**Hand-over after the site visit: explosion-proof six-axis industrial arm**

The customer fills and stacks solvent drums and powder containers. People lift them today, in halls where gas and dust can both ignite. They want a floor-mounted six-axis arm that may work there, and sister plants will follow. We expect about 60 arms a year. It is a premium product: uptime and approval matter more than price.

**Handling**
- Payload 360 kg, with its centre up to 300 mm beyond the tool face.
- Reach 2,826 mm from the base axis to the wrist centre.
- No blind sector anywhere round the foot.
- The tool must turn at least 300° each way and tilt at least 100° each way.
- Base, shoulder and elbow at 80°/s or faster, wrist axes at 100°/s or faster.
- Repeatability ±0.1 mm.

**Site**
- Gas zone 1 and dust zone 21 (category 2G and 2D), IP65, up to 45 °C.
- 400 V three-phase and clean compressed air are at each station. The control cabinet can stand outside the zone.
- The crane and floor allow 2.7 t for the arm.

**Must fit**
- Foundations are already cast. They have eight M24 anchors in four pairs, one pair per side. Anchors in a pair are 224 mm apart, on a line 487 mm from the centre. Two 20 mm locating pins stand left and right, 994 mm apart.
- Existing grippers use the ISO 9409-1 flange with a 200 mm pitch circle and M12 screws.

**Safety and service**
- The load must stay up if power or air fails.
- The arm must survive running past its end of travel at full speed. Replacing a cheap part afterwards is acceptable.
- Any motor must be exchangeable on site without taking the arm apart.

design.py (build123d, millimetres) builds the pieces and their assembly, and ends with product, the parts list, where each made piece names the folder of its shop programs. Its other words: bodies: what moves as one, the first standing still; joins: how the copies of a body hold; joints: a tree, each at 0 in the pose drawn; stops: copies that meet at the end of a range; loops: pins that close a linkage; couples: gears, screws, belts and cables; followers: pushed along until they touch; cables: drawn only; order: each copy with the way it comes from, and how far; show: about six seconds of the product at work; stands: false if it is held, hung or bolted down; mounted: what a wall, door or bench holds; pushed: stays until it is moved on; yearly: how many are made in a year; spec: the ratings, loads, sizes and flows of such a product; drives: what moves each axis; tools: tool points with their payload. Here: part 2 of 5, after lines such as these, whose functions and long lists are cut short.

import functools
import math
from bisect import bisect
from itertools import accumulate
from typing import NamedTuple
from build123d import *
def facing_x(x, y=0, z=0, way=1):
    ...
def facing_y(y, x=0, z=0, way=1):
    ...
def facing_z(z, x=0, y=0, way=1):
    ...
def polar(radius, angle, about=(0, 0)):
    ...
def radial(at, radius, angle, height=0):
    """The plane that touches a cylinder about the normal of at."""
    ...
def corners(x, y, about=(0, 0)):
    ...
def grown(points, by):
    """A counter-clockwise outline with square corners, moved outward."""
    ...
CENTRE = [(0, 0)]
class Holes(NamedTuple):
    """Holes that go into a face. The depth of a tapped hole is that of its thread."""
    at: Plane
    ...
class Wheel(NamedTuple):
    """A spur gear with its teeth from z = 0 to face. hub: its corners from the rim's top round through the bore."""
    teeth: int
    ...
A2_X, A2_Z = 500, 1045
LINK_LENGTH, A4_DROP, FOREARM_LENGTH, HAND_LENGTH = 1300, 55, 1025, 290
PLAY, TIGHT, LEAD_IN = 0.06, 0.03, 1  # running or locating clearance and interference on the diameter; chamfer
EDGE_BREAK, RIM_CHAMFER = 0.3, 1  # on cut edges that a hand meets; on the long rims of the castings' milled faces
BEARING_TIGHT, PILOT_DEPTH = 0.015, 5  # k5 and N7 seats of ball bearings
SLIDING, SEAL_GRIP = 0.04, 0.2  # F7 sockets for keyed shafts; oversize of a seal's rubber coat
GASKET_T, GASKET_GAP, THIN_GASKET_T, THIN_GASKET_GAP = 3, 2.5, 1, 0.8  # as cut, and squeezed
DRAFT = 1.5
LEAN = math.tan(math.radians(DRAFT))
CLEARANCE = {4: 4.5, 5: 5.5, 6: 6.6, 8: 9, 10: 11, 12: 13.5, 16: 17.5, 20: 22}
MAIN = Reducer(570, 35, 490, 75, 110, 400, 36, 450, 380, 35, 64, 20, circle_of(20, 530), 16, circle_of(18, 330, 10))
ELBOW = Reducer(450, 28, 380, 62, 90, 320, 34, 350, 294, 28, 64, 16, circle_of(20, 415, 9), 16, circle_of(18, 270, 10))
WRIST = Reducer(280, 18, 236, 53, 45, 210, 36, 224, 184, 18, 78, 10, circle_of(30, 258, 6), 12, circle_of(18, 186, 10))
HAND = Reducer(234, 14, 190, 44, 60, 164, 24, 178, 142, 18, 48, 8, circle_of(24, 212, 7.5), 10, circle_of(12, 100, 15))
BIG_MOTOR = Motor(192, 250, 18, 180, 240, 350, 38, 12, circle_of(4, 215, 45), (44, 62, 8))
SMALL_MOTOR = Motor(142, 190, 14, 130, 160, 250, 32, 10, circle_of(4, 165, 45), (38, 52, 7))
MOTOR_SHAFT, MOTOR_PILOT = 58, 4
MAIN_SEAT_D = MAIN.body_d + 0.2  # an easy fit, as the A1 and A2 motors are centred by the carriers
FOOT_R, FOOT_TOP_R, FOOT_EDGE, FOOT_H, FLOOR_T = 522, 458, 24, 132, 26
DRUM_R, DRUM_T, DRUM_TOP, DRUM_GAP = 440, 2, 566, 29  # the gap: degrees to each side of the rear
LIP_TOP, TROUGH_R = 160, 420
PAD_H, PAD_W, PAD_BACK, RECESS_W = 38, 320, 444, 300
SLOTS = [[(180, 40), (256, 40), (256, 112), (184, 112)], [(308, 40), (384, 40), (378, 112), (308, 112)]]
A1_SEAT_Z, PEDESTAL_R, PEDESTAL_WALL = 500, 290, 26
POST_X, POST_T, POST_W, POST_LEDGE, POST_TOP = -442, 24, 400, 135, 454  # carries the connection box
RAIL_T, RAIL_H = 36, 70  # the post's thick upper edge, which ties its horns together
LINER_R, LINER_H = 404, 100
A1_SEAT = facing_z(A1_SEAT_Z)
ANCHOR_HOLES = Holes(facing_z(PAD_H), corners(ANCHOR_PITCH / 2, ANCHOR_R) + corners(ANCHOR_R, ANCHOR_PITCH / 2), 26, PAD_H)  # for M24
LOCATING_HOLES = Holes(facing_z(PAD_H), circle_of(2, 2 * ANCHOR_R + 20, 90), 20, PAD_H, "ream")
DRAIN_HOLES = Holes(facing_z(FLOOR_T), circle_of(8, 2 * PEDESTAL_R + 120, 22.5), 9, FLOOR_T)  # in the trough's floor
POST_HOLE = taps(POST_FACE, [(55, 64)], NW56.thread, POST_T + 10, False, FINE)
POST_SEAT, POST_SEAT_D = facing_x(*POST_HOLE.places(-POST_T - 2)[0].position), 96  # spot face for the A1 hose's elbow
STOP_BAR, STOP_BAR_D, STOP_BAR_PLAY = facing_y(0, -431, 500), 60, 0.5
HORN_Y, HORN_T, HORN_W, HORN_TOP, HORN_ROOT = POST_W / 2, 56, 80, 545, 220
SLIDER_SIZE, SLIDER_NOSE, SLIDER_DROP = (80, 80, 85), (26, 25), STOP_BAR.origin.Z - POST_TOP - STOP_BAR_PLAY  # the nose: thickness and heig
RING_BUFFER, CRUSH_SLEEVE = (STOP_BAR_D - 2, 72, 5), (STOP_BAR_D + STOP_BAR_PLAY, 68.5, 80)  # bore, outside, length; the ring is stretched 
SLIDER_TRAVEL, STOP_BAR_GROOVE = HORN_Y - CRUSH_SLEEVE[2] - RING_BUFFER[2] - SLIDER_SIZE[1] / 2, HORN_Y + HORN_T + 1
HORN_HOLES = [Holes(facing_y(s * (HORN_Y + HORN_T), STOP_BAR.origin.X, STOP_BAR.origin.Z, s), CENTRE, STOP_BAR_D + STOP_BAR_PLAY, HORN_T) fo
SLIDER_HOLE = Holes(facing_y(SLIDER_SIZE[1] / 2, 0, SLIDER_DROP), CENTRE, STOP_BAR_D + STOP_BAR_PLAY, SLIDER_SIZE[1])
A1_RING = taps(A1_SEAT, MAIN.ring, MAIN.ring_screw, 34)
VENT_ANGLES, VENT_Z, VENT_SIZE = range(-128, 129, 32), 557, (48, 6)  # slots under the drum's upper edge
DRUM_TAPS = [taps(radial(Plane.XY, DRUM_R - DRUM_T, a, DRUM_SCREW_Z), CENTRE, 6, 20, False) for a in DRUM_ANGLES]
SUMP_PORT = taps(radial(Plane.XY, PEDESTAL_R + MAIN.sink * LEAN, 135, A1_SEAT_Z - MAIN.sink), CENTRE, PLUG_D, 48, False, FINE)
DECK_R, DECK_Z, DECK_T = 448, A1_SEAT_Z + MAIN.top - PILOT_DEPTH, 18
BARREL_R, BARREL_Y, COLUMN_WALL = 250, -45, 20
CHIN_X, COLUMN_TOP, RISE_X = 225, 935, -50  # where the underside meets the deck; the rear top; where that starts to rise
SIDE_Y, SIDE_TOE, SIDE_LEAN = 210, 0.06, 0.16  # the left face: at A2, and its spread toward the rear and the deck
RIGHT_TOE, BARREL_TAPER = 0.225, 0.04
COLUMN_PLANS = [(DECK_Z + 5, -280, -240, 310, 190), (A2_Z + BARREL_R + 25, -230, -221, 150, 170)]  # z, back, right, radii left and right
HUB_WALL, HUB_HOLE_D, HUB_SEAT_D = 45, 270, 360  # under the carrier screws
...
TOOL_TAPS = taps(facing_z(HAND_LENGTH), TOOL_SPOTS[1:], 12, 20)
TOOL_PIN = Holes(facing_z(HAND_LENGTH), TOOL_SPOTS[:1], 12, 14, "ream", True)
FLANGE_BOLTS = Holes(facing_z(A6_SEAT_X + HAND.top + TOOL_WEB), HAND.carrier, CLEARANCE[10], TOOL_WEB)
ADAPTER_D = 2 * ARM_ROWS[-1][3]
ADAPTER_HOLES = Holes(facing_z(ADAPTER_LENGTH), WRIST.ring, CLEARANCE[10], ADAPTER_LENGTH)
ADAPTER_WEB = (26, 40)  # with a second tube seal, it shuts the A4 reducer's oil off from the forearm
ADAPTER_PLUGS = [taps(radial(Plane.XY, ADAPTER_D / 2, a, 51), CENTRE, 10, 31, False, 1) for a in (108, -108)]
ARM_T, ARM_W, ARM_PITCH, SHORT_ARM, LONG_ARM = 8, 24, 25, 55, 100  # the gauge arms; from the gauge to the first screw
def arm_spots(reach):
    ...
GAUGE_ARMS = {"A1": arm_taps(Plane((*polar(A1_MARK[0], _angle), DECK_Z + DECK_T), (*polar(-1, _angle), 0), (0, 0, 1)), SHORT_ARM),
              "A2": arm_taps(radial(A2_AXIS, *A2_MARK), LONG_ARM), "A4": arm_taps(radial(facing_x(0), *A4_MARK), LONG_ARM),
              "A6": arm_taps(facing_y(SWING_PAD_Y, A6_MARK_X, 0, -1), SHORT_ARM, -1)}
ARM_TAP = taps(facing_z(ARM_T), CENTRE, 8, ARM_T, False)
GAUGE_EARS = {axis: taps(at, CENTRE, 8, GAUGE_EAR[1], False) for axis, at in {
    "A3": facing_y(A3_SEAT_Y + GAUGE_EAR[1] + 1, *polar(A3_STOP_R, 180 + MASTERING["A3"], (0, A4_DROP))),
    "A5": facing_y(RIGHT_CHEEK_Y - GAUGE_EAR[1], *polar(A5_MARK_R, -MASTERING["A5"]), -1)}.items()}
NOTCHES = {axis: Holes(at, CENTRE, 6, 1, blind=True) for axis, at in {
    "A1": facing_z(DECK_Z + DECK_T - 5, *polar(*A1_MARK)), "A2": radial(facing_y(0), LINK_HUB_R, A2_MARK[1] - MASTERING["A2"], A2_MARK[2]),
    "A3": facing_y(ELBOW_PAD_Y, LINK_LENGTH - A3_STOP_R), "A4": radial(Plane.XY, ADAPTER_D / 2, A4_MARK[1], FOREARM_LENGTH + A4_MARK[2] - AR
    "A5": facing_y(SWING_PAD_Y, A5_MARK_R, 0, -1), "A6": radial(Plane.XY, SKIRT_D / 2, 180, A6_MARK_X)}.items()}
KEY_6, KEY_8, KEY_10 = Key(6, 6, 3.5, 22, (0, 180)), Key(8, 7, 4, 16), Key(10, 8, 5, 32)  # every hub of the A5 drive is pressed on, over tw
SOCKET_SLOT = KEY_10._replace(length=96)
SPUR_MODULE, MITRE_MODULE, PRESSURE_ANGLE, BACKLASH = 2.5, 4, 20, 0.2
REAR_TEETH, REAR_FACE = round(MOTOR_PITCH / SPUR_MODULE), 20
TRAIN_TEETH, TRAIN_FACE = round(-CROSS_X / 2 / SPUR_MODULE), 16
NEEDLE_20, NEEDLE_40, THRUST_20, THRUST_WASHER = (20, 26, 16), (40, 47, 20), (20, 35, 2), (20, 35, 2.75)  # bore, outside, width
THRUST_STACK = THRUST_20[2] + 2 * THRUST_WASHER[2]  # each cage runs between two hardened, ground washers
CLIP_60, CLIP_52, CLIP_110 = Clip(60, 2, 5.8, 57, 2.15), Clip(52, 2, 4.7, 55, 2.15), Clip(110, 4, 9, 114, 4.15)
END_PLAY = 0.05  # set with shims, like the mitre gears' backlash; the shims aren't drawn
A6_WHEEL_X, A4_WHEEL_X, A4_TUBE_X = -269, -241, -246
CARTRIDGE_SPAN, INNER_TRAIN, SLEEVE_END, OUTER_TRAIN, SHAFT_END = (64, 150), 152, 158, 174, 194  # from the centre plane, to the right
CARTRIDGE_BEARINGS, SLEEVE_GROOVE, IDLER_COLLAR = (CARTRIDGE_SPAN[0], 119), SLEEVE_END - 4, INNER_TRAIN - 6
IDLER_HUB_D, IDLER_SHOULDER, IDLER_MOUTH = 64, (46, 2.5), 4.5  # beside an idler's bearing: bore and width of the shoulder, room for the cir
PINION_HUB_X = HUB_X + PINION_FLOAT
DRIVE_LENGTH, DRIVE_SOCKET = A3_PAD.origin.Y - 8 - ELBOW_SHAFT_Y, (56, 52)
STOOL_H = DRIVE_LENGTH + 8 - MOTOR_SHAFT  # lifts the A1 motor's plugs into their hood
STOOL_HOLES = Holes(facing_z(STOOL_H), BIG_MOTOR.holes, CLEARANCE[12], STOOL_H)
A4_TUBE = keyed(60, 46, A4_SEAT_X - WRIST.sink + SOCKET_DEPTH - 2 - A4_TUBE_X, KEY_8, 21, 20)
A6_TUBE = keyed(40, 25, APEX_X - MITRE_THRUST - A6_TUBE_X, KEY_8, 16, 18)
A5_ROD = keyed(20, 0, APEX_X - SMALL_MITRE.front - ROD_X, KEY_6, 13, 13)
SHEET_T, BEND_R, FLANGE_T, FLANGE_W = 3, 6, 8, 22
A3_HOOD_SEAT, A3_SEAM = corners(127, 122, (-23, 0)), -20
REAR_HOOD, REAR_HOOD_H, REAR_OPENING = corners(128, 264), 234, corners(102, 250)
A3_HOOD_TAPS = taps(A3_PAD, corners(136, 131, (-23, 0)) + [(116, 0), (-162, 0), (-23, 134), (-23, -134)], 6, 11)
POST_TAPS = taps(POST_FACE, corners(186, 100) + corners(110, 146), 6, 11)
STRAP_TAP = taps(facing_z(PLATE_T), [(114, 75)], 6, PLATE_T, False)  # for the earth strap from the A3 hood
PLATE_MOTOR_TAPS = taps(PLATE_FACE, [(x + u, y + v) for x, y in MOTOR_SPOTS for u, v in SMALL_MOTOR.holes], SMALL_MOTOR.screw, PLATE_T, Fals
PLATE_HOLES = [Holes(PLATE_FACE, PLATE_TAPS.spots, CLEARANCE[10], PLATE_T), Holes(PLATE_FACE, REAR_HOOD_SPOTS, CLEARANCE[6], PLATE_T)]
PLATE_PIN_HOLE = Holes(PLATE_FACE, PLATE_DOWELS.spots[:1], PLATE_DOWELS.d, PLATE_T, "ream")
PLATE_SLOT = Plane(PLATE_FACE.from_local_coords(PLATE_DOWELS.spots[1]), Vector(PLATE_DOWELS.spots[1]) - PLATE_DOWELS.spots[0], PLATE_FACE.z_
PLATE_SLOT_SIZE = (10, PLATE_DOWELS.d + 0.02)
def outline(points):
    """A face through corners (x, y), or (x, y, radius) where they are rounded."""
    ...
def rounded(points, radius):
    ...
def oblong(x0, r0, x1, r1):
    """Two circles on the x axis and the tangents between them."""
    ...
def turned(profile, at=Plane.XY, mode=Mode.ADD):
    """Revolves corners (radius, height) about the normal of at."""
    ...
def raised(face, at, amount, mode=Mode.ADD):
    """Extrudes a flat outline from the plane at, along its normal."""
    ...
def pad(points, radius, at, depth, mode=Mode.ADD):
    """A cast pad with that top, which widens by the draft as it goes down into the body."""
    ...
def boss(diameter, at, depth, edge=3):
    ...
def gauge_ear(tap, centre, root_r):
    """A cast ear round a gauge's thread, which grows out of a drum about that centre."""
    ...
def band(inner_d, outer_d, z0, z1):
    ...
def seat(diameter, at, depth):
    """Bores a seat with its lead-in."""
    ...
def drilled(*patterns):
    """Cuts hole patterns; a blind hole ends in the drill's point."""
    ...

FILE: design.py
def section(x, y0, y1, high, power):
    """The outline across x: y0 to y1 wide at the parting, high to each side of it. power: 2 an ellipse, 6 nearly square."""
    y, half, edges = (y0 + y1) / 2, (y1 - y0) / 2, []
    lean, turns = LEAN * high * min(power - 2, 1), [k * math.pi / 400 for k in range(401)]
    rise = [math.sin(t) ** (2 / power) if 0 < k < 400 else 0 for k, t in enumerate(turns)]
    for z in (high, -high):
        fine = [Vector(x, y + (half - lean * r) * math.copysign(abs(math.cos(t)) ** (2 / power), math.cos(t)), z * r) for t, r in zip(turns, rise)]
        run = [0, *accumulate((b - a).length for a, b in zip(fine, fine[1:]))]
        spots = [(bisect(run, s := run[-1] * k / 16) - 1, s) for k in range(1, 16)]
        points = [fine[0], *(fine[i] + (fine[i + 1] - fine[i]) * ((s - run[i]) / (run[i + 1] - run[i])) for i, s in spots), fine[-1]]
        ways = [Vector(0, -LEAN * high, way * z).normalized() * (run[-1] / 16) for way in (1, -1)]
        edges.append(Edge.make_spline(points, ways, parameters=list(range(17)), scale=False))
    return Wire(edges)


def sculpted(rows, count=18):
    """A smooth body through rows, lofted at even steps on curves that never overshoot them."""
    rates = [[(v - u) / (b[0] - a[0]) for u, v in zip(a, b)] for a, b in zip(rows, rows[1:])]
    slopes = [rates[0], *([2 * p * q / (p + q) if p * q > 0 else 0 for p, q in zip(a, b)] for a, b in zip(rates, rates[1:])), rates[-1]]
    wires = []
    for i in range(count):
        x = rows[0][0] + (rows[-1][0] - rows[0][0]) * i / (count - 1)
        k = min(bisect([r[0] for r in rows], x), len(rows) - 1) - 1
        h = rows[k + 1][0] - rows[k][0]
        t = (x - rows[k][0]) / h
        wires.append(section(*((1 + 2 * t) * (1 - t) ** 2 * a + t * (1 - t) ** 2 * h * p + t * t * (3 - 2 * t) * b + t * t * (t - 1) * h * q
                               for a, b, p, q in zip(rows[k], rows[k + 1], slopes[k], slopes[k + 1]))))
    return Solid.make_loft(wires)


def tangent(point, centre, radius, side):
    """Where a line from the point touches the circle."""
    dx, dy = point[0] - centre[0], point[1] - centre[1]
    return polar(radius, math.degrees(math.atan2(dy, dx) + side * math.acos(radius / math.hypot(dx, dy))), centre)


# ---------------------------------------------------------------- base

@functools.cache
def base_skin():
    with BuildPart() as skin:
        root = PEDESTAL_R + (A1_SEAT_Z - FLOOR_T) * LEAN
        turned([(0, 0), (FOOT_R, 0), (FOOT_R - 1, FOOT_EDGE, 12), (FOOT_TOP_R, FOOT_H, 10), (DRUM_R - DRUM_T, FOOT_H), (DRUM_R - DRUM_T - 0.6, LIP_TOP),
                (TROUGH_R + 3, LIP_TOP), (TROUGH_R, FLOOR_T, 8), (root, FLOOR_T, 20), (PEDESTAL_R, A1_SEAT_Z), (0, A1_SEAT_Z)], Plane.XY.rotated((0, 0, 180)))
        for angle in range(0, 360, 90):  # anchor pads, each in a recess of the cone
            top = Plane((0, 0, PAD_H), x_dir=(*polar(1, angle), 0), z_dir=(0, 0, 1))
            pad(corners(40, PAD_W / 2, (FOOT_R - 40.5, 0)), 10, top, PAD_H)
            recess = corners(80, RECESS_W / 2, (PAD_BACK + 84, 0))
            loft([top * rounded(recess, 30), top.offset(FOOT_H) * rounded(grown(recess, 4), 34)], ruled=True, mode=Mode.SUBTRACT)
        post = [(-POST_W / 2 - 6, POST_TOP), (-POST_W / 2 - 12, FLOOR_T - 4), (POST_W / 2 + 12, FLOOR_T - 4), (POST_W / 2 + 6, POST_TOP)]
        side = [(POST_X - 12, 0), (POST_X + POST_T + 10, 0), (POST_X + POST_T, POST_TOP - RAIL_H - 25), (POST_X + RAIL_T, POST_TOP - RAIL_H),
                (POST_X + RAIL_T, POST_TOP + 1), (POST_X, POST_TOP + 1), (POST_X, POST_LEDGE), (POST_X - 9, POST_LEDGE)]
        add(raised(outline(post), facing_x(POST_X - 20), 80, Mode.PRIVATE) & raised(outline(side), Plane.XZ.offset(-POST_W), 2 * POST_W, Mode.PRIVATE))
        for way in (1, -1):  # the horns of the A1 stop, on corbels that grow out of the post's ends
            horn = rounded(corners(HORN_W / 2, HORN_T / 2, (STOP_BAR.origin.X, way * (HORN_Y + HORN_T / 2))), 4)
            tail = rounded(corners(POST_T / 2 - 1, 3, (POST_X + POST_T / 2, way * (HORN_Y + 3))), 2)
            loft([facing_z(HORN_ROOT) * tail, facing_z(POST_TOP - RAIL_H / 2) * horn, facing_z(HORN_TOP) * horn], ruled=True)
        boss(18, NOTCHES["A1"].at, NOTCHES["A1"].at.origin.Z - HORN_TOP + 1, 2)
    return skin.part


@functools.cache
def base_rooms():
    """The hollow under the pedestal, the oil sump under the reducer, and the four ribbed slots."""
    with BuildPart() as rooms:
        for side in (1, -1):
            for slot in SLOTS:
                raised(rounded([(side * y, z) for y, z in slot], 22), facing_x(-FOOT_R), 2 * FOOT_R)
        turned(band(2 * TROUGH_R - 30, 2 * FOOT_R, 0, FOOT_H), mode=Mode.INTERSECT)
        inner, sump, bore = PEDESTAL_R - PEDESTAL_WALL, A1_SEAT_Z - MAIN.sink - 12, MAIN.body_d / 2 - 3
        turned([(0, -60), (inner + 10, -60), (inner + 13, 0), (inner + 4, sump - PEDESTAL_WALL, 25), (0, sump - PEDESTAL_WALL)])
        turned([(0, sump), (inner + 2, sump, 15), (inner + 2, A1_SEAT_Z - 75, 15), (bore + 6, A1_SEAT_Z - 50), (bore + 6, A1_SEAT_Z - 30), (bore, A1_SEAT_Z - 24),
                (bore, A1_SEAT_Z), (bore - 3, A1_SEAT_Z + 60), (0, A1_SEAT_Z + 60)])
    return rooms.part


def make_base():
    with BuildPart() as base:
        add(base_skin())
        add(base_rooms(), mode=Mode.SUBTRACT)
        chamfer(base.faces().sort_by(Axis.Z)[0].edges(), RIM_CHAMFER)
        seat(MAIN_SEAT_D, A1_SEAT, 30)
        turned(band(0, POST_SEAT_D, 0, 10), POST_SEAT, Mode.SUBTRACT)
        drilled(ANCHOR_HOLES, LOCATING_HOLES, DRAIN_HOLES, A1_RING, POST_TAPS, POST_HOLE, NOTCHES["A1"], *HORN_HOLES, *DRUM_TAPS, SUMP_PORT)
    return base.part


def make_drum():
    with BuildPart() as drum:
        with BuildSketch(Plane.XZ.rotated((0, 0, DRUM_GAP - 180))):
            Polygon(*band(2 * (DRUM_R - DRUM_T), 2 * DRUM_R, FOOT_H, DRUM_TOP), align=None)
        revolve(revolution_arc=360 - 2 * DRUM_GAP)
        drilled(*(Holes(h.at.offset(DRUM_T), CENTRE, 7, DRUM_T) for h in DRUM_TAPS))
        for angle in VENT_ANGLES:
            raised(rounded(corners(VENT_SIZE[1] / 2, VENT_SIZE[0] / 2), 1), radial(Plane.XY, DRUM_R + 1, angle, VENT_Z), -3 * DRUM_T, Mode.SUBTRACT)
    return drum.part


def make_trough_liner():
    """Keeps the harness from chafing in the slots."""
    with BuildPart() as liner:
        turned(band(2 * (LINER_R - DRUM_T), 2 * LINER_R, 0, LINER_H))
    return liner.part


def stop_bar_profile():
    r, end = STOP_BAR_D / 2, STOP_BAR_GROOVE + 7
    return [(0, -end), (r - 1, -end), (r, 1 - end), (r, end - 1), (r - 1, end), (0, end)]


STOP_BAR_GROOVES = (-STOP_BAR_GROOVE - CLIP_60.groove_w, STOP_BAR_GROOVE)


def make_stop_bar():
    with BuildPart() as bar:
        turned(stop_bar_profile())
        for z in STOP_BAR_GROOVES:
            clip_groove(CLIP_60, z)
    return bar.part


def make_stop_slider():
    """Its sole runs just over the post's top, which keeps its nose upright; the lug passes over its shoulders."""
    with BuildPart() as slider:
        with BuildSketch():
            Rectangle(*SLIDER_SIZE[:2])
        extrude(amount=SLIDER_SIZE[2])
        raised(outline(corners(SLIDER_SIZE[0] / 2, SLIDER_NOSE[0] / 2)), facing_z(SLIDER_SIZE[2]), SLIDER_NOSE[1])
        drilled(SLIDER_HOLE)
    return slider.part


def crush_sleeve_profile():
    """The chamfers start the first fold."""
    bore, outside, length = CRUSH_SLEEVE
    return [(outside / 2 - 1, 0), (outside / 2, 2), (outside / 2, length - 2), (outside / 2 - 1, length), (bore / 2, length), (bore / 2, 0)]


def make_crush_sleeve():
    with BuildPart() as sleeve:
        turned(crush_sleeve_profile())
    return sleeve.part


def gauge_arm(reach):
    with BuildPart() as arm:
        add(cut_plate(oblong(0, ARM_W / 2, reach + ARM_PITCH, ARM_W / 2), ARM_T, None, arm_spots(reach), CLEARANCE[6]))
        drilled(ARM_TAP)
    return arm.part


def make_short_gauge_arm():
    return gauge_arm(SHORT_ARM)


def make_long_gauge_arm():
    return gauge_arm(LONG_ARM)


# ---------------------------------------------------------------- column

def column_body(wall):
    """The leaning tower, cut to its side view; with a wall, the room inside it."""
    centre, top = (A2_X, A2_Z), COLUMN_TOP - 1.5 * wall
    chin, rise, front = (CHIN_X - 1.8 * wall, DECK_Z + 10), (RISE_X + wall, top), A2_X + BARREL_R + 25
    left = lambda x, z: SIDE_Y - wall + SIDE_TOE * (A2_X - x) + SIDE_LEAN * (A2_Z - z)
    with BuildPart() as tower:
        loft([facing_z(z) * outline([(front, right + wall + RIGHT_TOE * front), (front, left(front, z)), (back + wall, left(back + wall, z), r_left - wall),
                                     (back + wall, right + wall + RIGHT_TOE * (back + wall), r_right - wall)])
              for z, back, right, r_left, r_right in COLUMN_PLANS], ruled=True)
        for y in (-DECK_R, DECK_R):
            r = BARREL_R - wall - BARREL_TAPER * (y - BARREL_Y)
            low, high = tangent(chin, centre, r, 1), tangent(rise, centre, r, -1)
            with BuildSketch(Plane.XZ.offset(-y)):
                with BuildLine():
                    FilletPolyline(high, rise, (-DECK_R, top), radius=120)
                    Polyline((-DECK_R, top), (-DECK_R, chin[1]), chin, low)
                    ThreePointArc(low, (A2_X + r, A2_Z), high)
                make_face()
        loft(ruled=True, mode=Mode.INTERSECT)
        fillet([e for e in tower.edges() if all(abs(p.Y - left(p.X, p.Z)) < 0.5 for p in (e @ 0, e @ 0.5, e @ 1))
                and (e @ 0.5).X > 100 and (e @ 0.5).Z > chin[1] + 1], 12)
    return tower.part


def stop_sweep(wall):
    """The room through which the link arm's stop cam swings; its end is the stop face."""
    with BuildPart() as sweep_room:
        half = Plane((A2_X, 0, A2_Z), x_dir=(1, 0, 0), z_dir=(0, 0, 1))
        revolve(half * outline([(200, BARREL_Y - 20 + wall), (A2_STOP_R + wall, BARREL_Y - 20 + wall, 35 + 0.75 * wall), (A2_STOP_R + wall + 70, -300), (200, -300)]),
                Axis(A2_AXIS.origin, A2_AXIS.z_dir), -A2_STOP_ANGLE + wall / 4)
    return sweep_room.part


def stop_block(outer_r, near_y, angle):
    """Takes the link arm's front buffer on its underside and the back buffer on its top"""
    half = Plane((A2_X, 0, A2_Z), x_dir=(1, 0, 0), z_dir=(0, 0, 1)).rotated((0, -A2_STOP_ANGLE, 0))
    revolve(half * outline([(290, near_y, 5), (outer_r, near_y), (outer_r, -206), (290, -206, 5)]), Axis(A2_AXIS.origin, A2_AXIS.z_dir), angle)


def buttress(rows, wall):
    return Solid.make_loft([(facing_x(x) * rounded(grown([(y1, z0), (y1, z1), (y0, z1), (y0, z0)], -wall), 8 if wall else 18)).outer_wire()
                            for x, y0, y1, z0, z1 in rows], True)


def buttress_room():
    with BuildPart() as room:
        add(buttress(BRACKET_ROWS[:-1], BRACKET_WALL))
        split(bisect_by=facing_x(BRACKET_HOLLOW), keep=Keep.TOP)
        for x, y, z in BRACKET_VENTS:
            turned(band(0, 44, -60, 50), facing_z(z, x, y))
        add(column_body(0), mode=Mode.SUBTRACT)
    return room.part


def side_rib():
    """The curved rib low on the left face."""
    crescents = []
    for rise, width, longer in ((-8, 22, 12), (SIDE_RIB_H, 3, 0)):
        at = SIDE_FACE.offset(rise - SIDE_PAD)
        spot = lambda x, z: at.intersect(Axis((x, 0, z), (0, 1, 0)))
        (x0, z0), (x1, z1), (x2, z2) = SIDE_RIB
        crescents.append(Face(Wire([Edge.make_three_point_arc(spot(x0 + longer, z0), spot(x1, z1 + s * width), spot(x2 - longer, z2 + longer / 2)) for s in (1, -1)])))
    loft(crescents, ruled=True)


def name_field():
    """The flat, raised field above the rib."""
    fields = []
    for rise, wider in ((-12, 6), (NAME_FIELD_H, 0)):
        at = SIDE_FACE.offset(rise - SIDE_PAD)
        spots = [at.to_local_coords(at.intersect(Axis((x, 0, z), (0, 1, 0)))) for x, z in grown(NAME_FIELD, wider)]
        fields.append(at * rounded([(p.X, p.Y) for p in spots], 6 + wider))
    loft(fields, ruled=True)


def hood_bay(wall):
    """Cuts the step on which the A1 hood stands."""
    loft([facing_z(COLUMN_TOP - 1.5 * wall + z) * outline([(r, -DECK_R), (r, r, r - 1), (-DECK_R, r), (-DECK_R, -DECK_R)])
          for z in (0, 400) for r in [WELL_SEAT_R + 8 + wall + z * LEAN]], ruled=True, mode=Mode.SUBTRACT)


@functools.cache
def column_skin():
    with BuildPart() as skin:
        add(column_body(0))
        turned([(0, BARREL_Y), (300, BARREL_Y, 12), (400, -300), (0, -300)], A2_AXIS, Mode.SUBTRACT)
        add(stop_sweep(0), mode=Mode.SUBTRACT)
        stop_block(400, -68, 5)
        hood_bay(0)
        stop_block(342, -152, A2_STOP_ANGLE - A2_BACK_STOP_ANGLE)  # its part that stands up beside the hood
        turned([(0, DECK_Z), (DECK_R, DECK_Z), (DECK_R - 1, DECK_Z + DECK_T, 6), (0, DECK_Z + DECK_T)])
        fillet(skin.edges(Select.NEW), FOOT_BLEND)
        pad(A1_LUG, 3, facing_z(DECK_Z - A1_LUG_H, way=-1), A1_LUG_H + 1)
        pad(corners(16, 18), 4, facing_z(LEVEL_Z + 18, LEVEL_PLUG.at.origin.X + 16.5), LEVEL_Z + 18 - DECK_Z - DECK_T / 2)
        boss(*TOP_BOSS)
        for at in LIFT_PADS:
            pad(corners(*LIFT_PAD), 14, at, 10)
        pad(corners(26, 26), 14, SPARE_TAP.at, 10)
        side_rib()
        name_field()
        pad(corners(26, 14, (LONG_ARM + ARM_PITCH / 2, 0)), 6, GAUGE_ARMS["A2"].at, 45)
        hood_pad = raised(oblong(0, SIDE_RING_R + 2, OBLONG_RING, SIDE_RING_R + 2), SIDE_FACE, -10, Mode.PRIVATE).solid()
        add(hood_pad.chamfer(RIM_CHAMFER, None, hood_pad.faces().filter_by(SIDE_FACE).sort_by(Axis.Y)[-1].edges()))
        raised(rounded(corners(BOX_W / 2 + 5, BOX_H / 2 + 5), 20), BOX_FACE, -130)
        pad(corners(25, 68), 12, DECK_HOLDER.at, 25)
        add(buttress(BRACKET_ROWS, 0))
        turned([(0, 0), (58, 0, 4), (58, -PIVOT_BORE.depth, 8), (0, -PIVOT_BORE.depth)], PIVOT_BORE.at)
    return skin.part


@functools.cache
def column_rooms():
    """The pressurised chamber of the A1 and A2 motors, with its four openings"""
    floor, wall_y = DECK_Z + PILOT_DEPTH + HUB_WALL, A2_FACE_Y + HUB_WALL
    with BuildPart() as rooms:
        add(column_body(COLUMN_WALL))
        split(bisect_by=facing_z(floor - 6), keep=Keep.TOP)
        turned([(0, wall_y - 6), (305, wall_y - 6, 30), (422, -300), (0, -300)], A2_AXIS, Mode.SUBTRACT)
        add(stop_sweep(COLUMN_WALL), mode=Mode.SUBTRACT)
        hood_bay(COLUMN_WALL)
        raised(outline([(WEB_X, DECK_Z), (A2_X, DECK_Z), (A2_X, COLUMN_TOP), (WEB_X, COLUMN_TOP)]), facing_y(WEB_Y, way=-1), WEB_T, Mode.SUBTRACT)
        raised(rounded(corners(BOX_W / 2 - 20, BOX_H / 2 - 20), 20), BOX_FACE.offset(-26), -130)
        for at in (facing_z(floor), A2_AXIS.offset(wall_y)):  # raised seats for the carrier screws, round the motor
            turned(band(0, HUB_SEAT_D, -10, 0), at, Mode.SUBTRACT)
            turned(band(0, HUB_HOLE_D, -HUB_WALL - 20, 10), at)
        turned(band(0, 2 * WELL_R, floor + 40, COLUMN_TOP + 20))
        turned(band(0, PIN_CORE_D, -PIVOT_BORE.depth - 1, 20), PIVOT_BORE.at)
        raised(oblong(0, SIDE_OPENING_R + 4, OBLONG_SHELL, SIDE_OPENING_R + 4), Plane((A2_X, SIDE_Y - 70, A2_Z), (_along[0], 0, _along[1]), (0, 1, 0)), 140)
        add(buttress_room())
    return rooms.part


def make_column():
    with BuildPart() as column:
        add(column_skin())
        add(column_rooms(), mode=Mode.SUBTRACT)
        for bolts in (A1_BOLTS, A2_BOLTS):
            seat(MAIN.carrier_d, bolts.at.offset(PILOT_DEPTH), PILOT_DEPTH)
        turned(band(PIVOT_NOSE_D, 130, -EYE_SHOULDER[1], 0), PIVOT_BORE.at, Mode.SUBTRACT)
        drilled(A1_BOLTS, A2_BOLTS, SIDE_TAPS, WELL_TAPS, BOX_TAPS, PIVOT_BORE, DECK_HOLE, DECK_HOLDER, BOX_WINDOW, SPARE_TAP, *LIFT_TAPS,
                GAUGE_ARMS["A1"], GAUGE_ARMS["A2"], LEVEL_PLUG, LEVEL_WAYS[1])
        drilled(LEVEL_WAYS[0])
    return column.part


# ---------------------------------------------------------------- link arm

def link_beam(wall):
    """An eight-sided beam, crowned on both flanks."""
    faces = []
    for x, inner, outer, half, near, far in LINK_ROWS:
        inner, outer, half, near, far = inner - wall, outer + wall, half - wall, near - wall / 2, far - wall / 2
        side = [(inner - 5, half - near, 24), (inner - 5 - near, half, 16), (outer + 8 + far, half, 16), (outer + 8, half - 0.8 * far, 24)]
        faces.append(facing_x(x) * outline([(inner, 0), *side, (outer, 0), *((y, -z, r) for y, z, r in side[::-1])]))
    return Solid.make_loft([f.outer_wire() for f in faces])


def link_ends():
    """Slants the beam's lower mouth and the rim of the upper cup."""
    (x0, y0), (x1, y1) = LINK_MOUTH
    raised(outline([(-100, y0), (x0, y0), (x1, y1), (x1, -600), (-100, -600)]), facing_z(-400), 800, Mode.SUBTRACT)
    raised(outline([*CUP_SLANT, (CUP_SLANT[1][0], -600), (CUP_SLANT[0][0], -600)]), facing_z(-400), 800, Mode.SUBTRACT)

@functools.cache
def link_skin():
    with BuildPart() as skin:
        add(link_beam(0))
        turned([(0, CUP_FACE_Y), (CUP_R, CUP_FACE_Y, 6), (CUP_R - 6, -520), (0, -520)], facing_y(0, LINK_LENGTH))
        link_ends()
        turned([(0, LINK_SEAT_Y), (LINK_HUB_R, LINK_SEAT_Y), (LINK_HUB_R, LINK_HUB_Y, 16), (0, LINK_HUB_Y - 12)], facing_y(0))
        boss(44, LINK_FILLER.at, 40, 8)
        pad(corners(22, 25), 6, NOTCHES["A3"].at, 74)  # meets the A3 buffers
        lug = [polar(r, BACK_BUFFER_ANGLE + a) for r, a in ((LINK_HUB_R - 12, 0), (CAM_R, 0), (CAM_R, 7), (LINK_HUB_R - 4, 24))]
        raised(outline(lug), facing_y(BACK_BUFFER_Y - CAM_H / 2), CAM_H)  # carries the back buffer
        for (x, y, _), (length, width) in ((h.at.origin, LINK_PAD_SIZE) for h in LINK_PADS):
            raised(outline([(0, 0), (width / 2 * LEAN, -width / 2), (20, -width / 2), (20, width / 2), (width / 2 * LEAN, width / 2)]), facing_x(x - length / 2, y), length)
        loft([facing_x(x, y) * outline([(0, 0), (12, -half), (12, half)]) for x, y, half in LINK_RIDGE])
        # clevis for the counterbalance
        x, z = LEVER_PIN
        end, side = x + 180, BOSS_Y + 12
        gap = raised(rounded(corners(132, 96, (end - 132, z + 14)), 40), facing_y(side, way=-1), side + 4 - EAR_Y, Mode.PRIVATE)
        add(gap & raised(outline([(-200, -600), (end, -600), (end, side, CLEVIS_R), (-200, side)]), Plane.XY, 400, Mode.PRIVATE), mode=Mode.SUBTRACT)
        boss(100, facing_y(BOSS_Y, x, z, -1), LINK_HUB_Y + 10 - BOSS_Y)
        raised(outline([(x - 85, z + 75, 58), (x - 50, z - 60, 58), (150, 60), (300, 60), (300, 165)]), facing_y(EAR_Y - 4, way=-1), EAR_T - 8)
        turned(band(0, PIN_HEAD_D + 2, -EAR_T, 0), LEVER_FACE)
    return skin.part


@functools.cache
def link_rooms():
    """The cable way through the beam, the upper cup and the oil room behind the A2 reducer"""
    floor, bore = CUP_FACE_Y - PILOT_DEPTH - CUP_FLOOR, MAIN.body_d / 2 - 3
    with BuildPart() as rooms:
        add(link_beam(LINK_WALL))
        turned([(0, 0), (LINK_HUB_R + 1, 0), (LINK_HUB_R + 1, LINK_HUB_Y - 14, 16), (0, LINK_HUB_Y - 14)], facing_y(0), Mode.SUBTRACT)
        turned(band(0, 110, 0, -600), facing_y(0, *LEVER_PIN), Mode.SUBTRACT)
        raised(outline(corners(220, 130, (90, 185))), facing_y(EAR_Y + 2, way=-1), 100, Mode.SUBTRACT)
        turned([(0, 0), (CUP_R, 0), (CUP_R, floor - 40, 10), (0, floor - 40)], facing_y(0, LINK_LENGTH), Mode.SUBTRACT)
        turned([(0, floor + 16), (100, floor + 16), (115, floor), (152, floor), (156, floor + 6), (CUP_BORE_R, floor + 6, 12), (CUP_BORE_R, -560), (0, -560)],
               facing_y(0, LINK_LENGTH))
        y = LINK_SEAT_Y
        turned([(0, y + 20), (bore, y + 20), (bore, y - 24), (bore + 6, y - 30), (bore + 6, y - 50), (LINK_HUB_R - 22, y - 70, 15),
                (LINK_HUB_R - 22, LINK_HUB_Y + 22, 25), (0, LINK_HUB_Y + 12)], facing_y(0))
        turned(band(0, 60, -40, 20), LINK_WINDOW)
        turned([(0, 20), (PIN_CORE_D / 2, 20), (PIN_CORE_D / 2, -PIN_LENGTH - 55, 12), (0, -PIN_LENGTH - 55)], LEVER_FACE)
    return rooms.part


def make_link_arm():
    with BuildPart() as link:
        add(link_skin())
        add(link_rooms(), mode=Mode.SUBTRACT)
        seat(MAIN_SEAT_D, A2_RING.at, 30)
        seat(ELBOW.carrier_d, A3_BOLTS.at.offset(PILOT_DEPTH), PILOT_DEPTH)
        drilled(A2_RING, A3_BOLTS, LEVER_BORE, LEVER_TAPS, LINK_PLUG, LINK_FILLER, A2_BACK_BUFFER, NOTCHES["A2"], NOTCHES["A3"], *LINK_PADS)
        drilled(LINK_WAY)
    return link.part


def cam_outline(inner_r):
    """The stop cam from its face, along its back, to its tail, and home on an arc."""
    tail = CAM_ANGLE - CAM_SPAN
    with BuildSketch() as cam:
        with BuildLine():
            Polyline(polar(inner_r, CAM_ANGLE), polar(CAM_R, CAM_ANGLE), polar(CAM_R, CAM_ANGLE - 3), polar(MAIN.flange_d / 2 + 14, CAM_ANGLE - 30),
                     polar(MAIN.flange_d / 2 + 10, tail), polar(inner_r, tail))
            CenterArc((0, 0), inner_r, tail, CAM_SPAN)
        make_face()
    return cam.face()


def make_stop_cam():
    with BuildPart() as cam:
        raised(cam_outline(MAIN.body_d / 2 + 3), facing_z(CAM_PLATE), -CAM_H)
        turned(band(0, MAIN.flange_d + 2, -CAM_H, 0), mode=Mode.SUBTRACT)
        seat(*CAM_RECESS)
        drilled(CAM_HOLES, A2_BUFFER)
    return cam.part


# ---------------------------------------------------------------- forearm

def oval(size, by=0):
    return Face(Wire(Edge.make_ellipse(size[0] / 2 + by, size[1] / 2 + by)))


def forearm_shoulder():
    with BuildPart() as shoulder:
        extrude(Plane.XZ * outline(SHOULDER), SHOULDER_Y, dir=(0, 1, 0), taper=2 * DRAFT)
        fillet(shoulder.edges().group_by(Axis.Y)[-1].filter_by(lambda e: e.center().Z > SHOULDER[0][1] + 10), 6)
    return shoulder.part


@functools.cache
def forearm_skin():
    with BuildPart() as skin:
        add(Plane.XZ * sculpted(ARM_ROWS))
        turned([(0, 0), (A3_DRUM_R, 0), (A3_DRUM_R + 2, -85, 40), (150, -175), (0, -175)], A3_SEAT)
        pad(grown(A3_HOOD_SEAT, FLANGE_W + 2), 20, A3_PAD, 80)
        add(forearm_shoulder())
        loft([PORT_FACE * oval(PORT_SIZE, 10), PORT_FACE.offset(-40) * oval(PORT_SIZE, 22)], ruled=True)
        for plug, diameter in zip(ARM_PLUGS, (56, 32, 32)):
            boss(diameter, plug.at, 50, 5)
        for angle, way in A3_STOPS:
            lug = [polar(A3_DRUM_R - 30, angle), polar(A3_STOP_R + 23.5, angle), polar(A3_STOP_R + 23.5, angle - 12 * way), polar(A3_DRUM_R - 30, angle - 20 * way)]
            raised(outline(lug), A3_SEAT.offset(47), A3_SEAT_Y - 47)
        turned(band(0, ELBOW.flange_d + 10, 0, 60), A3_SEAT, Mode.SUBTRACT)
        x, y, z = ARM_HOLDER.at.origin
        raised(rounded(corners(68, 50, (x, z - 50)), 4), facing_y(0, way=-1), 25 - y)
        raised(outline(ELBOW_LUG), facing_y(ELBOW_LUG_Y, way=-1), ELBOW_LUG_T)
        gauge_ear(GAUGE_EARS["A3"], (0, A4_DROP), A3_DRUM_R)
    return skin.part


@functools.cache
def forearm_rooms():
    """The gear case behind the bulkhead, the dry shaft tunnel before it, and the room of the A3 reducer"""
    bore = ELBOW.body_d / 2 - 3
    with BuildPart() as rooms:
        add(Plane.XZ * sculpted([(x, low + ARM_WALL, high - ARM_WALL, half - ARM_WALL, n) for x, low, high, half, n in ARM_ROWS]))
        for x, length in ((ARM_BACK - 1, BACK_WALL + 1), (BULKHEAD_X, BULKHEAD_T), (ARM_FRONT - 40, 41)):
            turned(band(0, 800, 0, length), facing_x(x), Mode.SUBTRACT)
        raised(rounded(grown(A3_HOOD_SEAT, FLANGE_W), 20), A3_PAD.offset(-A3_PAD_T), 60, Mode.SUBTRACT)
        for _, z in MOTOR_SPOTS:
            turned(band(0, GEAR_WAY_D, -20, BACK_WALL + 2), facing_x(ARM_BACK, 0, z))
        turned(band(0, SEAL_BOSS[0], 0, BULKHEAD_T + SEAL_BOSS[1]), facing_x(BULKHEAD_X), Mode.SUBTRACT)
        turned(band(0, TUBE_SEAL[1] - 8, -2, BULKHEAD_T + SEAL_BOSS[1] + 2), facing_x(BULKHEAD_X))
        turned(band(0, ADAPTER_SPIGOT_D - 10, -42, 20), ARM_FRONT_FACE)
        turned(band(0, BIG_MOTOR.pilot_d - 6, -A3_PAD_T - 2, 20), A3_PAD)
        turned([(0, 20), (bore, 20), (bore, -24), (bore + 6, -30), (bore + 6, A3_SEAT_Y - A3_FLOOR_Y, 5), (0, A3_SEAT_Y - A3_FLOOR_Y)], A3_SEAT)
        turned(band(0, ELBOW_SEAL[1] - 8, A3_FLOOR_Y - 2, -50), facing_y(0, 0, A4_DROP))
        raised(oval(PORT_SIZE, -6), PORT_FACE.offset(20), -75)
    return rooms.part


def make_forearm():
    with BuildPart() as arm:
        add(forearm_skin())
        add(forearm_rooms(), mode=Mode.SUBTRACT)
        seat(ELBOW.body_d, A3_SEAT, 30)
        seat(ELBOW_SEAL[1], facing_y(A3_FLOOR_Y, 0, A4_DROP, -1), ELBOW_SEAL[2] + 1)
        seat(BIG_MOTOR.pilot_d, A3_PAD, MOTOR_PILOT + 2)
        seat(ADAPTER_SPIGOT_D, ARM_FRONT_FACE, 8)
        seat(BALL_6012[1] - TIGHT, BULKHEAD, BALL_6012[2])
        turned(band(0, BALL_6012[1] - 8, BULKHEAD_X, BULKHEAD_SEAL_X), facing_x(0), Mode.SUBTRACT)
        seat(TUBE_SEAL[1], facing_x(BULKHEAD_SEAL_X, way=-1), TUBE_SEAL[2] + 1)
        for at in PINION_SEATS:
            seat(BALL_6010[1] - TIGHT, at, BALL_6010[2])
            turned(band(0, BALL_6010[1] - 10, -BALL_6010[2] - 2, 0), at, Mode.SUBTRACT)
        drilled(A3_RING, A3_MOTOR_TAPS, A3_HOOD_TAPS, PLATE_TAPS, PLATE_DOWELS, A4_RING, ARM_HOLDER, RETAINER_TAPS, CASE_FILLER, GAUGE_EARS["A3"], *A3_BUFFERS,
                *ARM_PLUGS, *A3_PLUGS)
    return arm.part


def stool_profile():
    pilot, spigot, r = BIG_MOTOR.pilot_d / 2, (BIG_MOTOR.pilot_d - PLAY) / 2, BIG_MOTOR.corner_d / 2
    return [(pilot - 8, -MOTOR_PILOT), (spigot - 1, -MOTOR_PILOT), (spigot, 1 - MOTOR_PILOT), (spigot, 0), (r - 1, 0), (r, 1), (r, STOOL_H - 1), (r - 1, STOOL_H),
            (pilot + 1, STOOL_H), (pilot, STOOL_H - 1), (pilot, STOOL_H - 6), (pilot - 8, STOOL_H - 6)]


def make_motor_stool():
    with BuildPart() as stool:
        turned(stool_profile())
        drilled(STOOL_HOLES)
    return stool.part


def make_motor_plate():
    with BuildPart() as plate:
        with BuildSketch():
            add(rounded(REAR_HOOD, BEND_R + SHEET_T))
            with Locations(*MOTOR_SPOTS):
                Circle(SMALL_MOTOR.pilot_d / 2, mode=Mode.SUBTRACT)
        extrude(amount=PLATE_T)
        chamfer([e for wire in plate.faces().sort_by(Axis.Z)[-1].inner_wires() for e in wire.edges()], LEAD_IN)
        drilled(PLATE_MOTOR_TAPS, STRAP_TAP, PLATE_PIN_HOLE, *PLATE_HOLES)
        with BuildSketch(PLATE_SLOT):
            SlotOverall(*PLATE_SLOT_SIZE)
        extrude(amount=-PLATE_T, mode=Mode.SUBTRACT)
    return plate.part


def adapter_profile():
    spigot, bore, r = (ADAPTER_SPIGOT_D - PLAY) / 2, WRIST.body_d / 2, ADAPTER_D / 2
    floor, (back, front), seal, way = ADAPTER_LENGTH - WRIST.sink - 3, ADAPTER_WEB, TUBE_SEAL[1] / 2, TUBE_SEAL[0] / 2 + 3
    return [(spigot - 7, -6), (spigot - 1, -6), (spigot, -5), (spigot, 0), (r - 1, 0), (r, 1), (r, ADAPTER_LENGTH - 1), (r - 1, ADAPTER_LENGTH),
            (bore + 1, ADAPTER_LENGTH), (bore, ADAPTER_LENGTH - 1), (bore, floor), (spigot - 7, floor), (spigot - 7, front), (seal + 1, front), (seal, front - 1),
            (seal, front - TUBE_SEAL[2]), (way, front - TUBE_SEAL[2]), (way, back), (spigot - 7, back)]


def make_wrist_adapter():
    with BuildPart() as adapter:
        turned(adapter_profile())
        drilled(ADAPTER_HOLES, NOTCHES["A4"], *ADAPTER_PLUGS)
    return adapter.part


# ---------------------------------------------------------------- wrist castings

def cheek(by=0):
    return oblong(CROSS_X, ROOT_R + by, 0, TIP_R + by)


def fork_gap(wall):
    """Cuts the gap in which the swing housing turns."""
    (x0, z0), (x1, z1) = CROTCH
    raised(outline([(x0, z0, 40), (x1, z1), (150, z1), (150, -z1), (x1, -z1), (x0, -z0, 40)]),
           facing_y(LEFT_CHEEK_Y + 4 + wall, -1.5 * wall, 0, -1), 340, Mode.SUBTRACT)


@functools.cache
def wrist_skin():
    with BuildPart() as skin:
        add(sculpted(NECK_ROWS))
        raised(cheek(), facing_y(0, way=-1), -RIGHT_CHEEK_Y)  # the gear case's root
        fork_gap(0)
        turned([(0, LEFT_CHEEK_Y), (WRIST.carrier_d / 2 + 2, LEFT_CHEEK_Y), (WRIST.carrier_d / 2 + 2, LEFT_CHEEK_Y + 4), (LEFT_CHEEK_R, LEFT_CHEEK_Y + 4),
                (LEFT_CHEEK_R, LEFT_FACE_Y, 14), (0, LEFT_FACE_Y)], facing_y(0))
        raised(cheek(), CASE_RIM, CASE_RIM_Y - RIGHT_CHEEK_Y)
        gauge_ear(GAUGE_EARS["A5"], (0, 0), TIP_R)
        for plug in NECK_PLUGS:
            boss(32, plug.at, 20)
        top, at = corners(24, 13, (LONG_ARM + ARM_PITCH / 2, 0)), GAUGE_ARMS["A4"].at
        loft([at * rounded(top, 5), Pos(0, 0, -60) * (at * rounded(grown(top, 3), 8))], ruled=True)
    return skin.part


@functools.cache
def wrist_rooms():
    """The hollow neck and left arm, the room of the mitre gears and the two cartridge bores, as cast"""
    r, w = CARTRIDGE_D / 2, NECK_WALL
    with BuildPart() as rooms:
        add(sculpted([(x, right + w, left - w, high - w, n) for x, right, left, high, n in NECK_ROWS]))
        between_ribs = [(-92, 58), (-50, 58, 30), (0, 82, 60), (50, 58, 30), (74, 58, 12), (74, 130), (LEFT_FACE_Y, 130)]  # the ribs hold the neck screws
        raised(outline(between_ribs + [(y, -z, *rest) for y, z, *rest in between_ribs[::-1]]), facing_x(NECK_X + NECK_FLANGE_T),
               -RECESS_R - w - NECK_X - NECK_FLANGE_T, Mode.INTERSECT)
        fork_gap(w)
        turned([(0, CASE_RIM_Y - 20), (r - 3, CASE_RIM_Y - 20), (r - 3, -105), (r + 2, -100), (r + 2, 30), (0, 30)], facing_y(0, CROSS_X))
        turned(band(0, CARTRIDGE_D - 4, NECK_X - 25, CROSS_X), facing_x(0))
        turned(band(0, CARTRIDGE_D - 6, CASE_RIM_Y - 20, RIGHT_CHEEK_Y + 10), facing_y(0))
        turned(band(0, CAP_BORE.d - 8, LEFT_CHEEK_Y - 15, LEFT_FACE_Y + 15), facing_y(0))
    return rooms.part


def make_wrist_body():
    with BuildPart() as wrist:
        add(wrist_skin())
        add(wrist_rooms(), mode=Mode.SUBTRACT)
        seat(WRIST.carrier_d, facing_x(NECK_X - PILOT_DEPTH, way=-1), PILOT_DEPTH)
        seat(2 * RECESS_R, facing_y(LEFT_FACE_Y), RECESS_DEPTH)
        seat(CAP_BORE.d, CAP_BORE.at, CAP_BORE.depth)
        raised(oblong(CROSS_X, CASE_R, 0, CASE_R), CASE_RIM, CASE_RIM_Y - CASE_FLOOR_Y, Mode.SUBTRACT)
        for x in (CROSS_X, 0):
            seat(CARTRIDGE_D + SLIDING, facing_y(CASE_FLOOR_Y, x, 0, -1), 40)
        drilled(NECK_BOLTS, CHEEK_BOLTS, COVER_TAPS, COVER_DOWELS, CARTRIDGE_TAPS, IDLER_SEAT, GAUGE_ARMS["A4"], GAUGE_EARS["A5"], *WRIST_PLUGS, *A5_BUFFERS)
        drilled(*WRIST_WAYS)
    return wrist.part


@functools.cache
def swing_skin():
    with BuildPart() as skin:
        r = WRIST.flange_d / 2
        turned([(0, STUB_Y - 40), (STUB_R, STUB_Y - 40), (STUB_R, -50, 200), (r, 60, 120), (r, A5_SEAT_Y + 60), (0, A5_SEAT_Y + 60)],
               Plane((0, 0, 0), x_dir=(-1, 0, 0), z_dir=(0, 1, 0)))
        turned([(0, 0), (STUB_R - 14, 0), (SWING_R, 85, 150), (SWING_R, A6_SEAT_X), (0, A6_SEAT_X)], facing_x(0))
        fillet(skin.edges(Select.NEW), 18)
        turned(band(0, 2 * r + 6, 0, 100), facing_y(A5_SEAT_Y), Mode.SUBTRACT)
        split(bisect_by=facing_y(STUB_Y), keep=Keep.TOP)
        split(bisect_by=facing_y(-STUB_Y), keep=Keep.BOTTOM)
        boss(34, SWING_FILLER.at, 12)
        pad(corners(50, 14, (36, 0)), 8, NOTCHES["A5"].at, 12)  # for the A5 notch and the A6 gauge
    return skin.part


@functools.cache
def swing_rooms():
    """The rooms of both reducers and of the last mitre pair, as cast"""
    a5, a6, back = WRIST.body_d / 2 - 3, HAND.body_d / 2 - 3, A6_SEAT_X - HAND.sink - 6
    with BuildPart() as rooms:
        turned([(0, STUB_Y - 20), (70, STUB_Y - 20), (70, -88), (82, -78, 10), (86, -35), (a5, A5_SEAT_Y - WRIST.sink - 8), (a5, 140), (0, 140)], facing_y(0))
        turned([(0, 0), (62, 0), (62, 115), (a6 + 6, back), (a6 + 6, A6_SEAT_X - 30), (a6, A6_SEAT_X - 24), (a6, A6_SEAT_X + 20), (0, A6_SEAT_X + 20)], facing_x(0))
    return rooms.part


def make_swing_housing():
    with BuildPart() as swing:
        add(swing_skin())
        add(swing_rooms(), mode=Mode.SUBTRACT)
        seat(WRIST.body_d, A5_RING.at, WRIST.sink + 2)
        seat(HAND.body_d, A6_RING.at, 30)
        seat(SWING_SEAT[0], facing_y(STUB_Y, way=-1), SWING_SEAT[1])
        drilled(A5_RING, A6_RING, SWING_FILLER, SWING_DRAIN, NOTCHES["A5"], GAUGE_ARMS["A6"])
    return swing.part


@functools.cache
def cover_skin():
    with BuildPart() as skin:
        loft([cheek(), facing_z(COVER_H) * cheek(-3)], ruled=True)
        fillet(skin.edges().group_by(Axis.Z)[-1], COVER_EDGE)
    return skin.part


def cover_rooms():
    with BuildPart() as rooms:
        loft([facing_z(z) * oblong(CROSS_X, r, 0, r + TIP_R - ROOT_R - 2) for z, r in ((-10, CASE_R - 1), (COVER_H - COVER_WALL, CASE_R - 5))], ruled=True)
        fillet(rooms.edges().group_by(Axis.Z)[-1], 4)
    return rooms.part


def make_side_cover():
    with BuildPart() as cover:
        add(cover_skin())
        add(cover_rooms(), mode=Mode.SUBTRACT)
        drilled(COVER_HOLES, COVER_PIN_HOLES)
    return cover.part


def make_cover_gasket():
    return cut_plate(cheek(), THIN_GASKET_T, oblong(CROSS_X, CASE_R, 0, CASE_R + 9), COVER_TAPS.spots + COVER_DOWELS.spots, COVER_DOWELS.d)


def cap_profile():
    """Its shank goes chilled into the left cheek, and its nose centres the A5 carrier; the oil passes round the nose."""
    r, nose, tip = CAP_BORE.d / 2, (BALL_6008[1] - PLAY) / 2, -CAP_BORE.depth - 12
    return [(0, tip), (nose - 1, tip), (nose, tip + 1), (nose, -20), (r - 1, -20), (r + CAP_TIGHT / 2, -18), (r + CAP_TIGHT / 2, 0), (CAP_D / 2, 0),
            (CAP_D / 2, RECESS_DEPTH - 3), (CAP_D / 2 - 3, RECESS_DEPTH), (0, RECESS_DEPTH)]


def make_centring_cap():
    with BuildPart() as cap:
        turned(cap_profile())
    return cap.part


def flange_profile():
    back, pilot, recess = A6_SEAT_X + HAND.top, HAND.carrier_d / 2, TOOL_RECESS[0] / 2
    face, floor, c = HAND_LENGTH, HAND_LENGTH - TOOL_RECESS[1], EDGE_BREAK
    return [(20, back), (pilot, back), (pilot, back - PILOT_DEPTH + 1), (pilot + 1, back - PILOT_DEPTH), (HAND.body_d / 2 + 2, back - PILOT_DEPTH),
            (HAND.body_d / 2 + 2, SKIRT_X), (SKIRT_D / 2 - c, SKIRT_X), (SKIRT_D / 2, SKIRT_X + c), (SKIRT_D / 2, face - RIM_T - 4),
            (RIM_D / 2 - c, face - RIM_T), (RIM_D / 2, face - RIM_T + c), (RIM_D / 2, face - 1), (RIM_D / 2 - 1, face), (recess + 1, face), (recess, face - 1),
            (recess, floor), (recess - 3 + c, floor), (recess - 3, floor - c), (recess - 3, back + TOOL_WEB), (20 + c, back + TOOL_WEB), (20, back + TOOL_WEB - c)]


def make_tool_flange():
    with BuildPart() as flange:
        turned(flange_profile())
        for d, z0, z1 in SKIRT_GROOVES:
            turned(band(d, RIM_D, z0, z1), mode=Mode.SUBTRACT)
            chamfer([e for e in flange.edges().filter_by(GeomType.CIRCLE).filter_by_position(Axis.Z, z0 - 1, z1 + 1) if e.radius > d / 2 + 1], EDGE_BREAK)
        drilled(TOOL_TAPS, TOOL_PIN, FLANGE_BOLTS, NOTCHES["A6"])
    return flange.part


# ---------------------------------------------------------------- gears and shafts

def half_tooth(module, teeth, radius):
    """Half the angle that an involute tooth takes at that radius."""
    pitch = module * teeth / 2
    base = pitch * math.cos(math.radians(PRESSURE_ANGLE))
    involute = lambda r: math.tan(a := math.acos(min(base / r, 1))) - a
    return math.degrees((math.pi * module - BACKLASH) / 4 / pitch + involute(pitch) - involute(radius))


def tip_radius(teeth):
    return SPUR_MODULE * (teeth / 2 + 1)


def spur_teeth(teeth, z0, z1):
    """Cuts the gaps into a blank; a tooth stands on +x."""
    tip, middle = tip_radius(teeth), 180 / teeth
    radii = (tip - 2.25 * SPUR_MODULE, tip - 1.2 * SPUR_MODULE, tip + 0.2)
    flanks = [[polar(r, middle + side * (middle - half_tooth(SPUR_MODULE, teeth, r))) for r in radii] for side in (1, -1)]
    gap = Face(Wire([*(Edge.make_three_point_arc(*f) for f in flanks), *(Edge.make_line(flanks[0][k], flanks[1][k]) for k in (0, 2))]))
    with BuildSketch(facing_z(z0)) as gaps:
        with PolarLocations(0, teeth):
            add(gap)
    extrude(gaps.sketch, z1 - z0, dir=(0, 0, 1), mode=Mode.SUBTRACT)


def mitre_gap(gear):
    """One gap on the back cone, round at its root; it runs straight to the apex."""
    virtual = gear.teeth * math.sqrt(2)
    pitch = MITRE_MODULE * virtual / 2
    flank = [polar(r, 180 / virtual - half_tooth(MITRE_MODULE, virtual, r)) for r in (pitch + k * MITRE_MODULE for k in (-0.65, 0.2, 1.15))]
    width = flank[0][1] - 0.1
    foot, root = (pitch - 0.9 * MITRE_MODULE, width), (pitch - 0.9 * MITRE_MODULE - 0.9 * width, 0)
    other = lambda p: (p[0], -p[1])
    gap = Wire([Edge.make_three_point_arc(*flank), Edge.make_line(flank[2], other(flank[2])), Edge.make_three_point_arc(*map(other, flank[::-1])),
                Edge.make_line(other(flank[0]), other(foot)), Edge.make_three_point_arc(other(foot), root, foot), Edge.make_line(foot, flank[0])])
    return Plane((0, 0, MITRE_MODULE * gear.teeth), x_dir=(1, 0, -1), z_dir=(1, 0, 1)) * gap


def mitre_toe(gear):
    """The size of the teeth at their inner end, as a share of the outer."""
    return 1 - gear.face * math.sqrt(2) / (MITRE_MODULE * gear.teeth)


def mitre_rim(gear):
    """The blank's corners from the front face over the tips to the back face."""
    r, tip, toe = MITRE_MODULE * gear.teeth / 2, MITRE_MODULE / math.sqrt(2), mitre_toe(gear)
    return [(2 * r * toe - gear.front, gear.front), ((r + tip) * toe, (r - tip) * toe), (r + tip, r - tip), (2 * r - gear.back, gear.back)]


def mitre_teeth(gear):
    ends = [mitre_gap(gear).transform_geometry(Matrix([[f, 0, 0, 0], [0, f, 0, 0], [0, 0, f, 0]])) for f in (mitre_toe(gear) - 0.03, 1.02)]
    with PolarLocations(0, gear.teeth, 180 / gear.teeth):
        add(Solid.make_loft(ends, ruled=True), mode=Mode.SUBTRACT)


def keyway(key, bore, z0, z1, room=0.3):
    reach = bore / 2 + key.h - key.depth + room
    for angle in key.angles:
        raised(outline(corners(reach / 2, key.w / 2 + 0.01, (reach / 2, 0))), facing_z(z0).rotated((0, 0, angle)), z1 - z0, Mode.SUBTRACT)


def key_seat(key, diameter, z, angle=0):
    return radial(Plane.XY, diameter / 2 - key.depth, angle, z)


def key_outline(key):
    return oblong((key.w - key.length) / 2, key.w / 2, (key.length - key.w) / 2, key.w / 2)


def make_key(key):
    with BuildPart() as piece:
        raised(key_outline(key), Plane.XY, key.h)
    return piece.part

def bore_line(d, z0, z1):
    """A bore from z1 down to z0, with a lead-in at each end."""
    return [(d / 2 + 0.5, z1), (d / 2, z1 - 0.5), (d / 2, z0 + 0.5), (d / 2 + 0.5, z0)]


def keyed_wheel(teeth, face, bore, key, hub_d=0, hub=0):
    top = [(hub_d / 2, face), (hub_d / 2, face + hub)] if hub else []
    return Wheel(teeth, face, bore, key, [*top, *bore_line(bore, 0, face + hub)])


def dished_wheel():
    """The sleeve gear: its hub reaches into the cartridge, and its dish takes the circlip and the thrust bearing."""
    bore, front, (hub, nose, dish) = A6_TUBE.d + PLAY, INNER_TRAIN + TRAIN_FACE, (32, 25.5, 27)
    floor, end = front - SLEEVE_GROOVE, front - CARTRIDGE_BEARINGS[1] - BALL_6008[2] - END_PLAY
    return Wheel(TRAIN_TEETH, TRAIN_FACE, bore, KEY_8, [(hub, TRAIN_FACE), (hub, end - 2), (nose, end - 2), (nose, end), *bore_line(bore, floor, end), (dish, floor), (dish, 0)])


def idler_wheel():
    """Its bearing lies between a shoulder and a circlip."""
    hub, r, face, shoulder, end = IDLER_HUB_D / 2, BALL_6205[1] / 2 - 0.01, BALL_6205[2], IDLER_SHOULDER[0] / 2, BALL_6205[2] + IDLER_SHOULDER[1]
    return Wheel(TRAIN_TEETH, face, 2 * r, None, [(hub, face), (hub, end), (shoulder + 0.5, end), (shoulder, end - 0.5), (shoulder, face), (r, face),
                                                  (r, 0.5 - IDLER_MOUTH), (r + 0.5, -IDLER_MOUTH), (hub, -IDLER_MOUTH), (hub, 0)])


WHEELS = {
    "A4 wheel": keyed_wheel(REAR_TEETH, REAR_FACE, A4_TUBE.d + SLIDING, KEY_8, 74, BULKHEAD_X - A4_WHEEL_X - REAR_FACE),
    "A6 wheel": keyed_wheel(REAR_TEETH, REAR_FACE, A6_TUBE.d + SLIDING, KEY_8),
    "Sleeve gear": dished_wheel(),
    "Shaft gear": keyed_wheel(TRAIN_TEETH, TRAIN_FACE, A5_ROD.d - TIGHT, KEY_6, THRUST_WASHER[1], OUTER_TRAIN - SLEEVE_END - THRUST_STACK - END_PLAY),
    "Idler": idler_wheel(),
}


def wheel_profile(wheel):
    return [(tip_radius(wheel.teeth), 0), (tip_radius(wheel.teeth), wheel.face), *wheel.hub]


def spur_gear(name):
    wheel = WHEELS[name]
    with BuildPart() as gear:
        turned(wheel_profile(wheel))
        if wheel.key:
            keyway(wheel.key, wheel.bore, 0, gear.part.bounding_box().max.Z)
        else:
            clip_groove(CLIP_52, -CLIP_52.groove_w)
        spur_teeth(wheel.teeth, 0, wheel.face)
    return gear.part


def pinion_profile(wheel_x):
    """Teeth from z = 0, a socket for the motor's shaft above them, and below them a journal that keeps the pinion in the forearm."""
    (outside, depth), tip, bore, journal = DRIVE_SOCKET, tip_radius(REAR_TEETH), (SMALL_MOTOR.shaft_d + SLIDING) / 2, (BALL_6010[0] + BEARING_TIGHT) / 2
    hub, end, shoulder = outside / 2, wheel_x + REAR_FACE - PINION_HUB_X, wheel_x + REAR_FACE - BULKHEAD_X
    nose = shoulder - BALL_6010[2]
    return [(0, nose), (journal - 1, nose), (journal, nose + 1), (journal, shoulder), (hub, shoulder), (hub, 0), (tip, 0), (tip, REAR_FACE), (hub, REAR_FACE),
            (hub, end), (bore + 1, end), (bore, end - 1), (bore, end - depth), (12.5, end - depth), (0, end - depth - 7.5)]


def pinion(wheel_x):
    """The motor plugs into it, and comes off alone by its four screws."""
    with BuildPart() as gear:
        turned(pinion_profile(wheel_x))
        raised(key_outline(SOCKET_SLOT), key_seat(KEY_10, SMALL_MOTOR.shaft_d, wheel_x + REAR_FACE - PINION_HUB_X), 20, Mode.SUBTRACT)
        spur_teeth(REAR_TEETH, 0, REAR_FACE)
    return gear.part


def make_a4_pinion():
    return pinion(A4_WHEEL_X)


def make_a6_pinion():
    return pinion(A6_WHEEL_X)


def make_a4_wheel():
    return spur_gear("A4 wheel")


def make_a6_wheel():
    return spur_gear("A6 wheel")


def make_sleeve_gear():
    return spur_gear("Sleeve gear")


def make_shaft_gear():
    return spur_gear("Shaft gear")


def make_idler():
    return spur_gear("Idler")
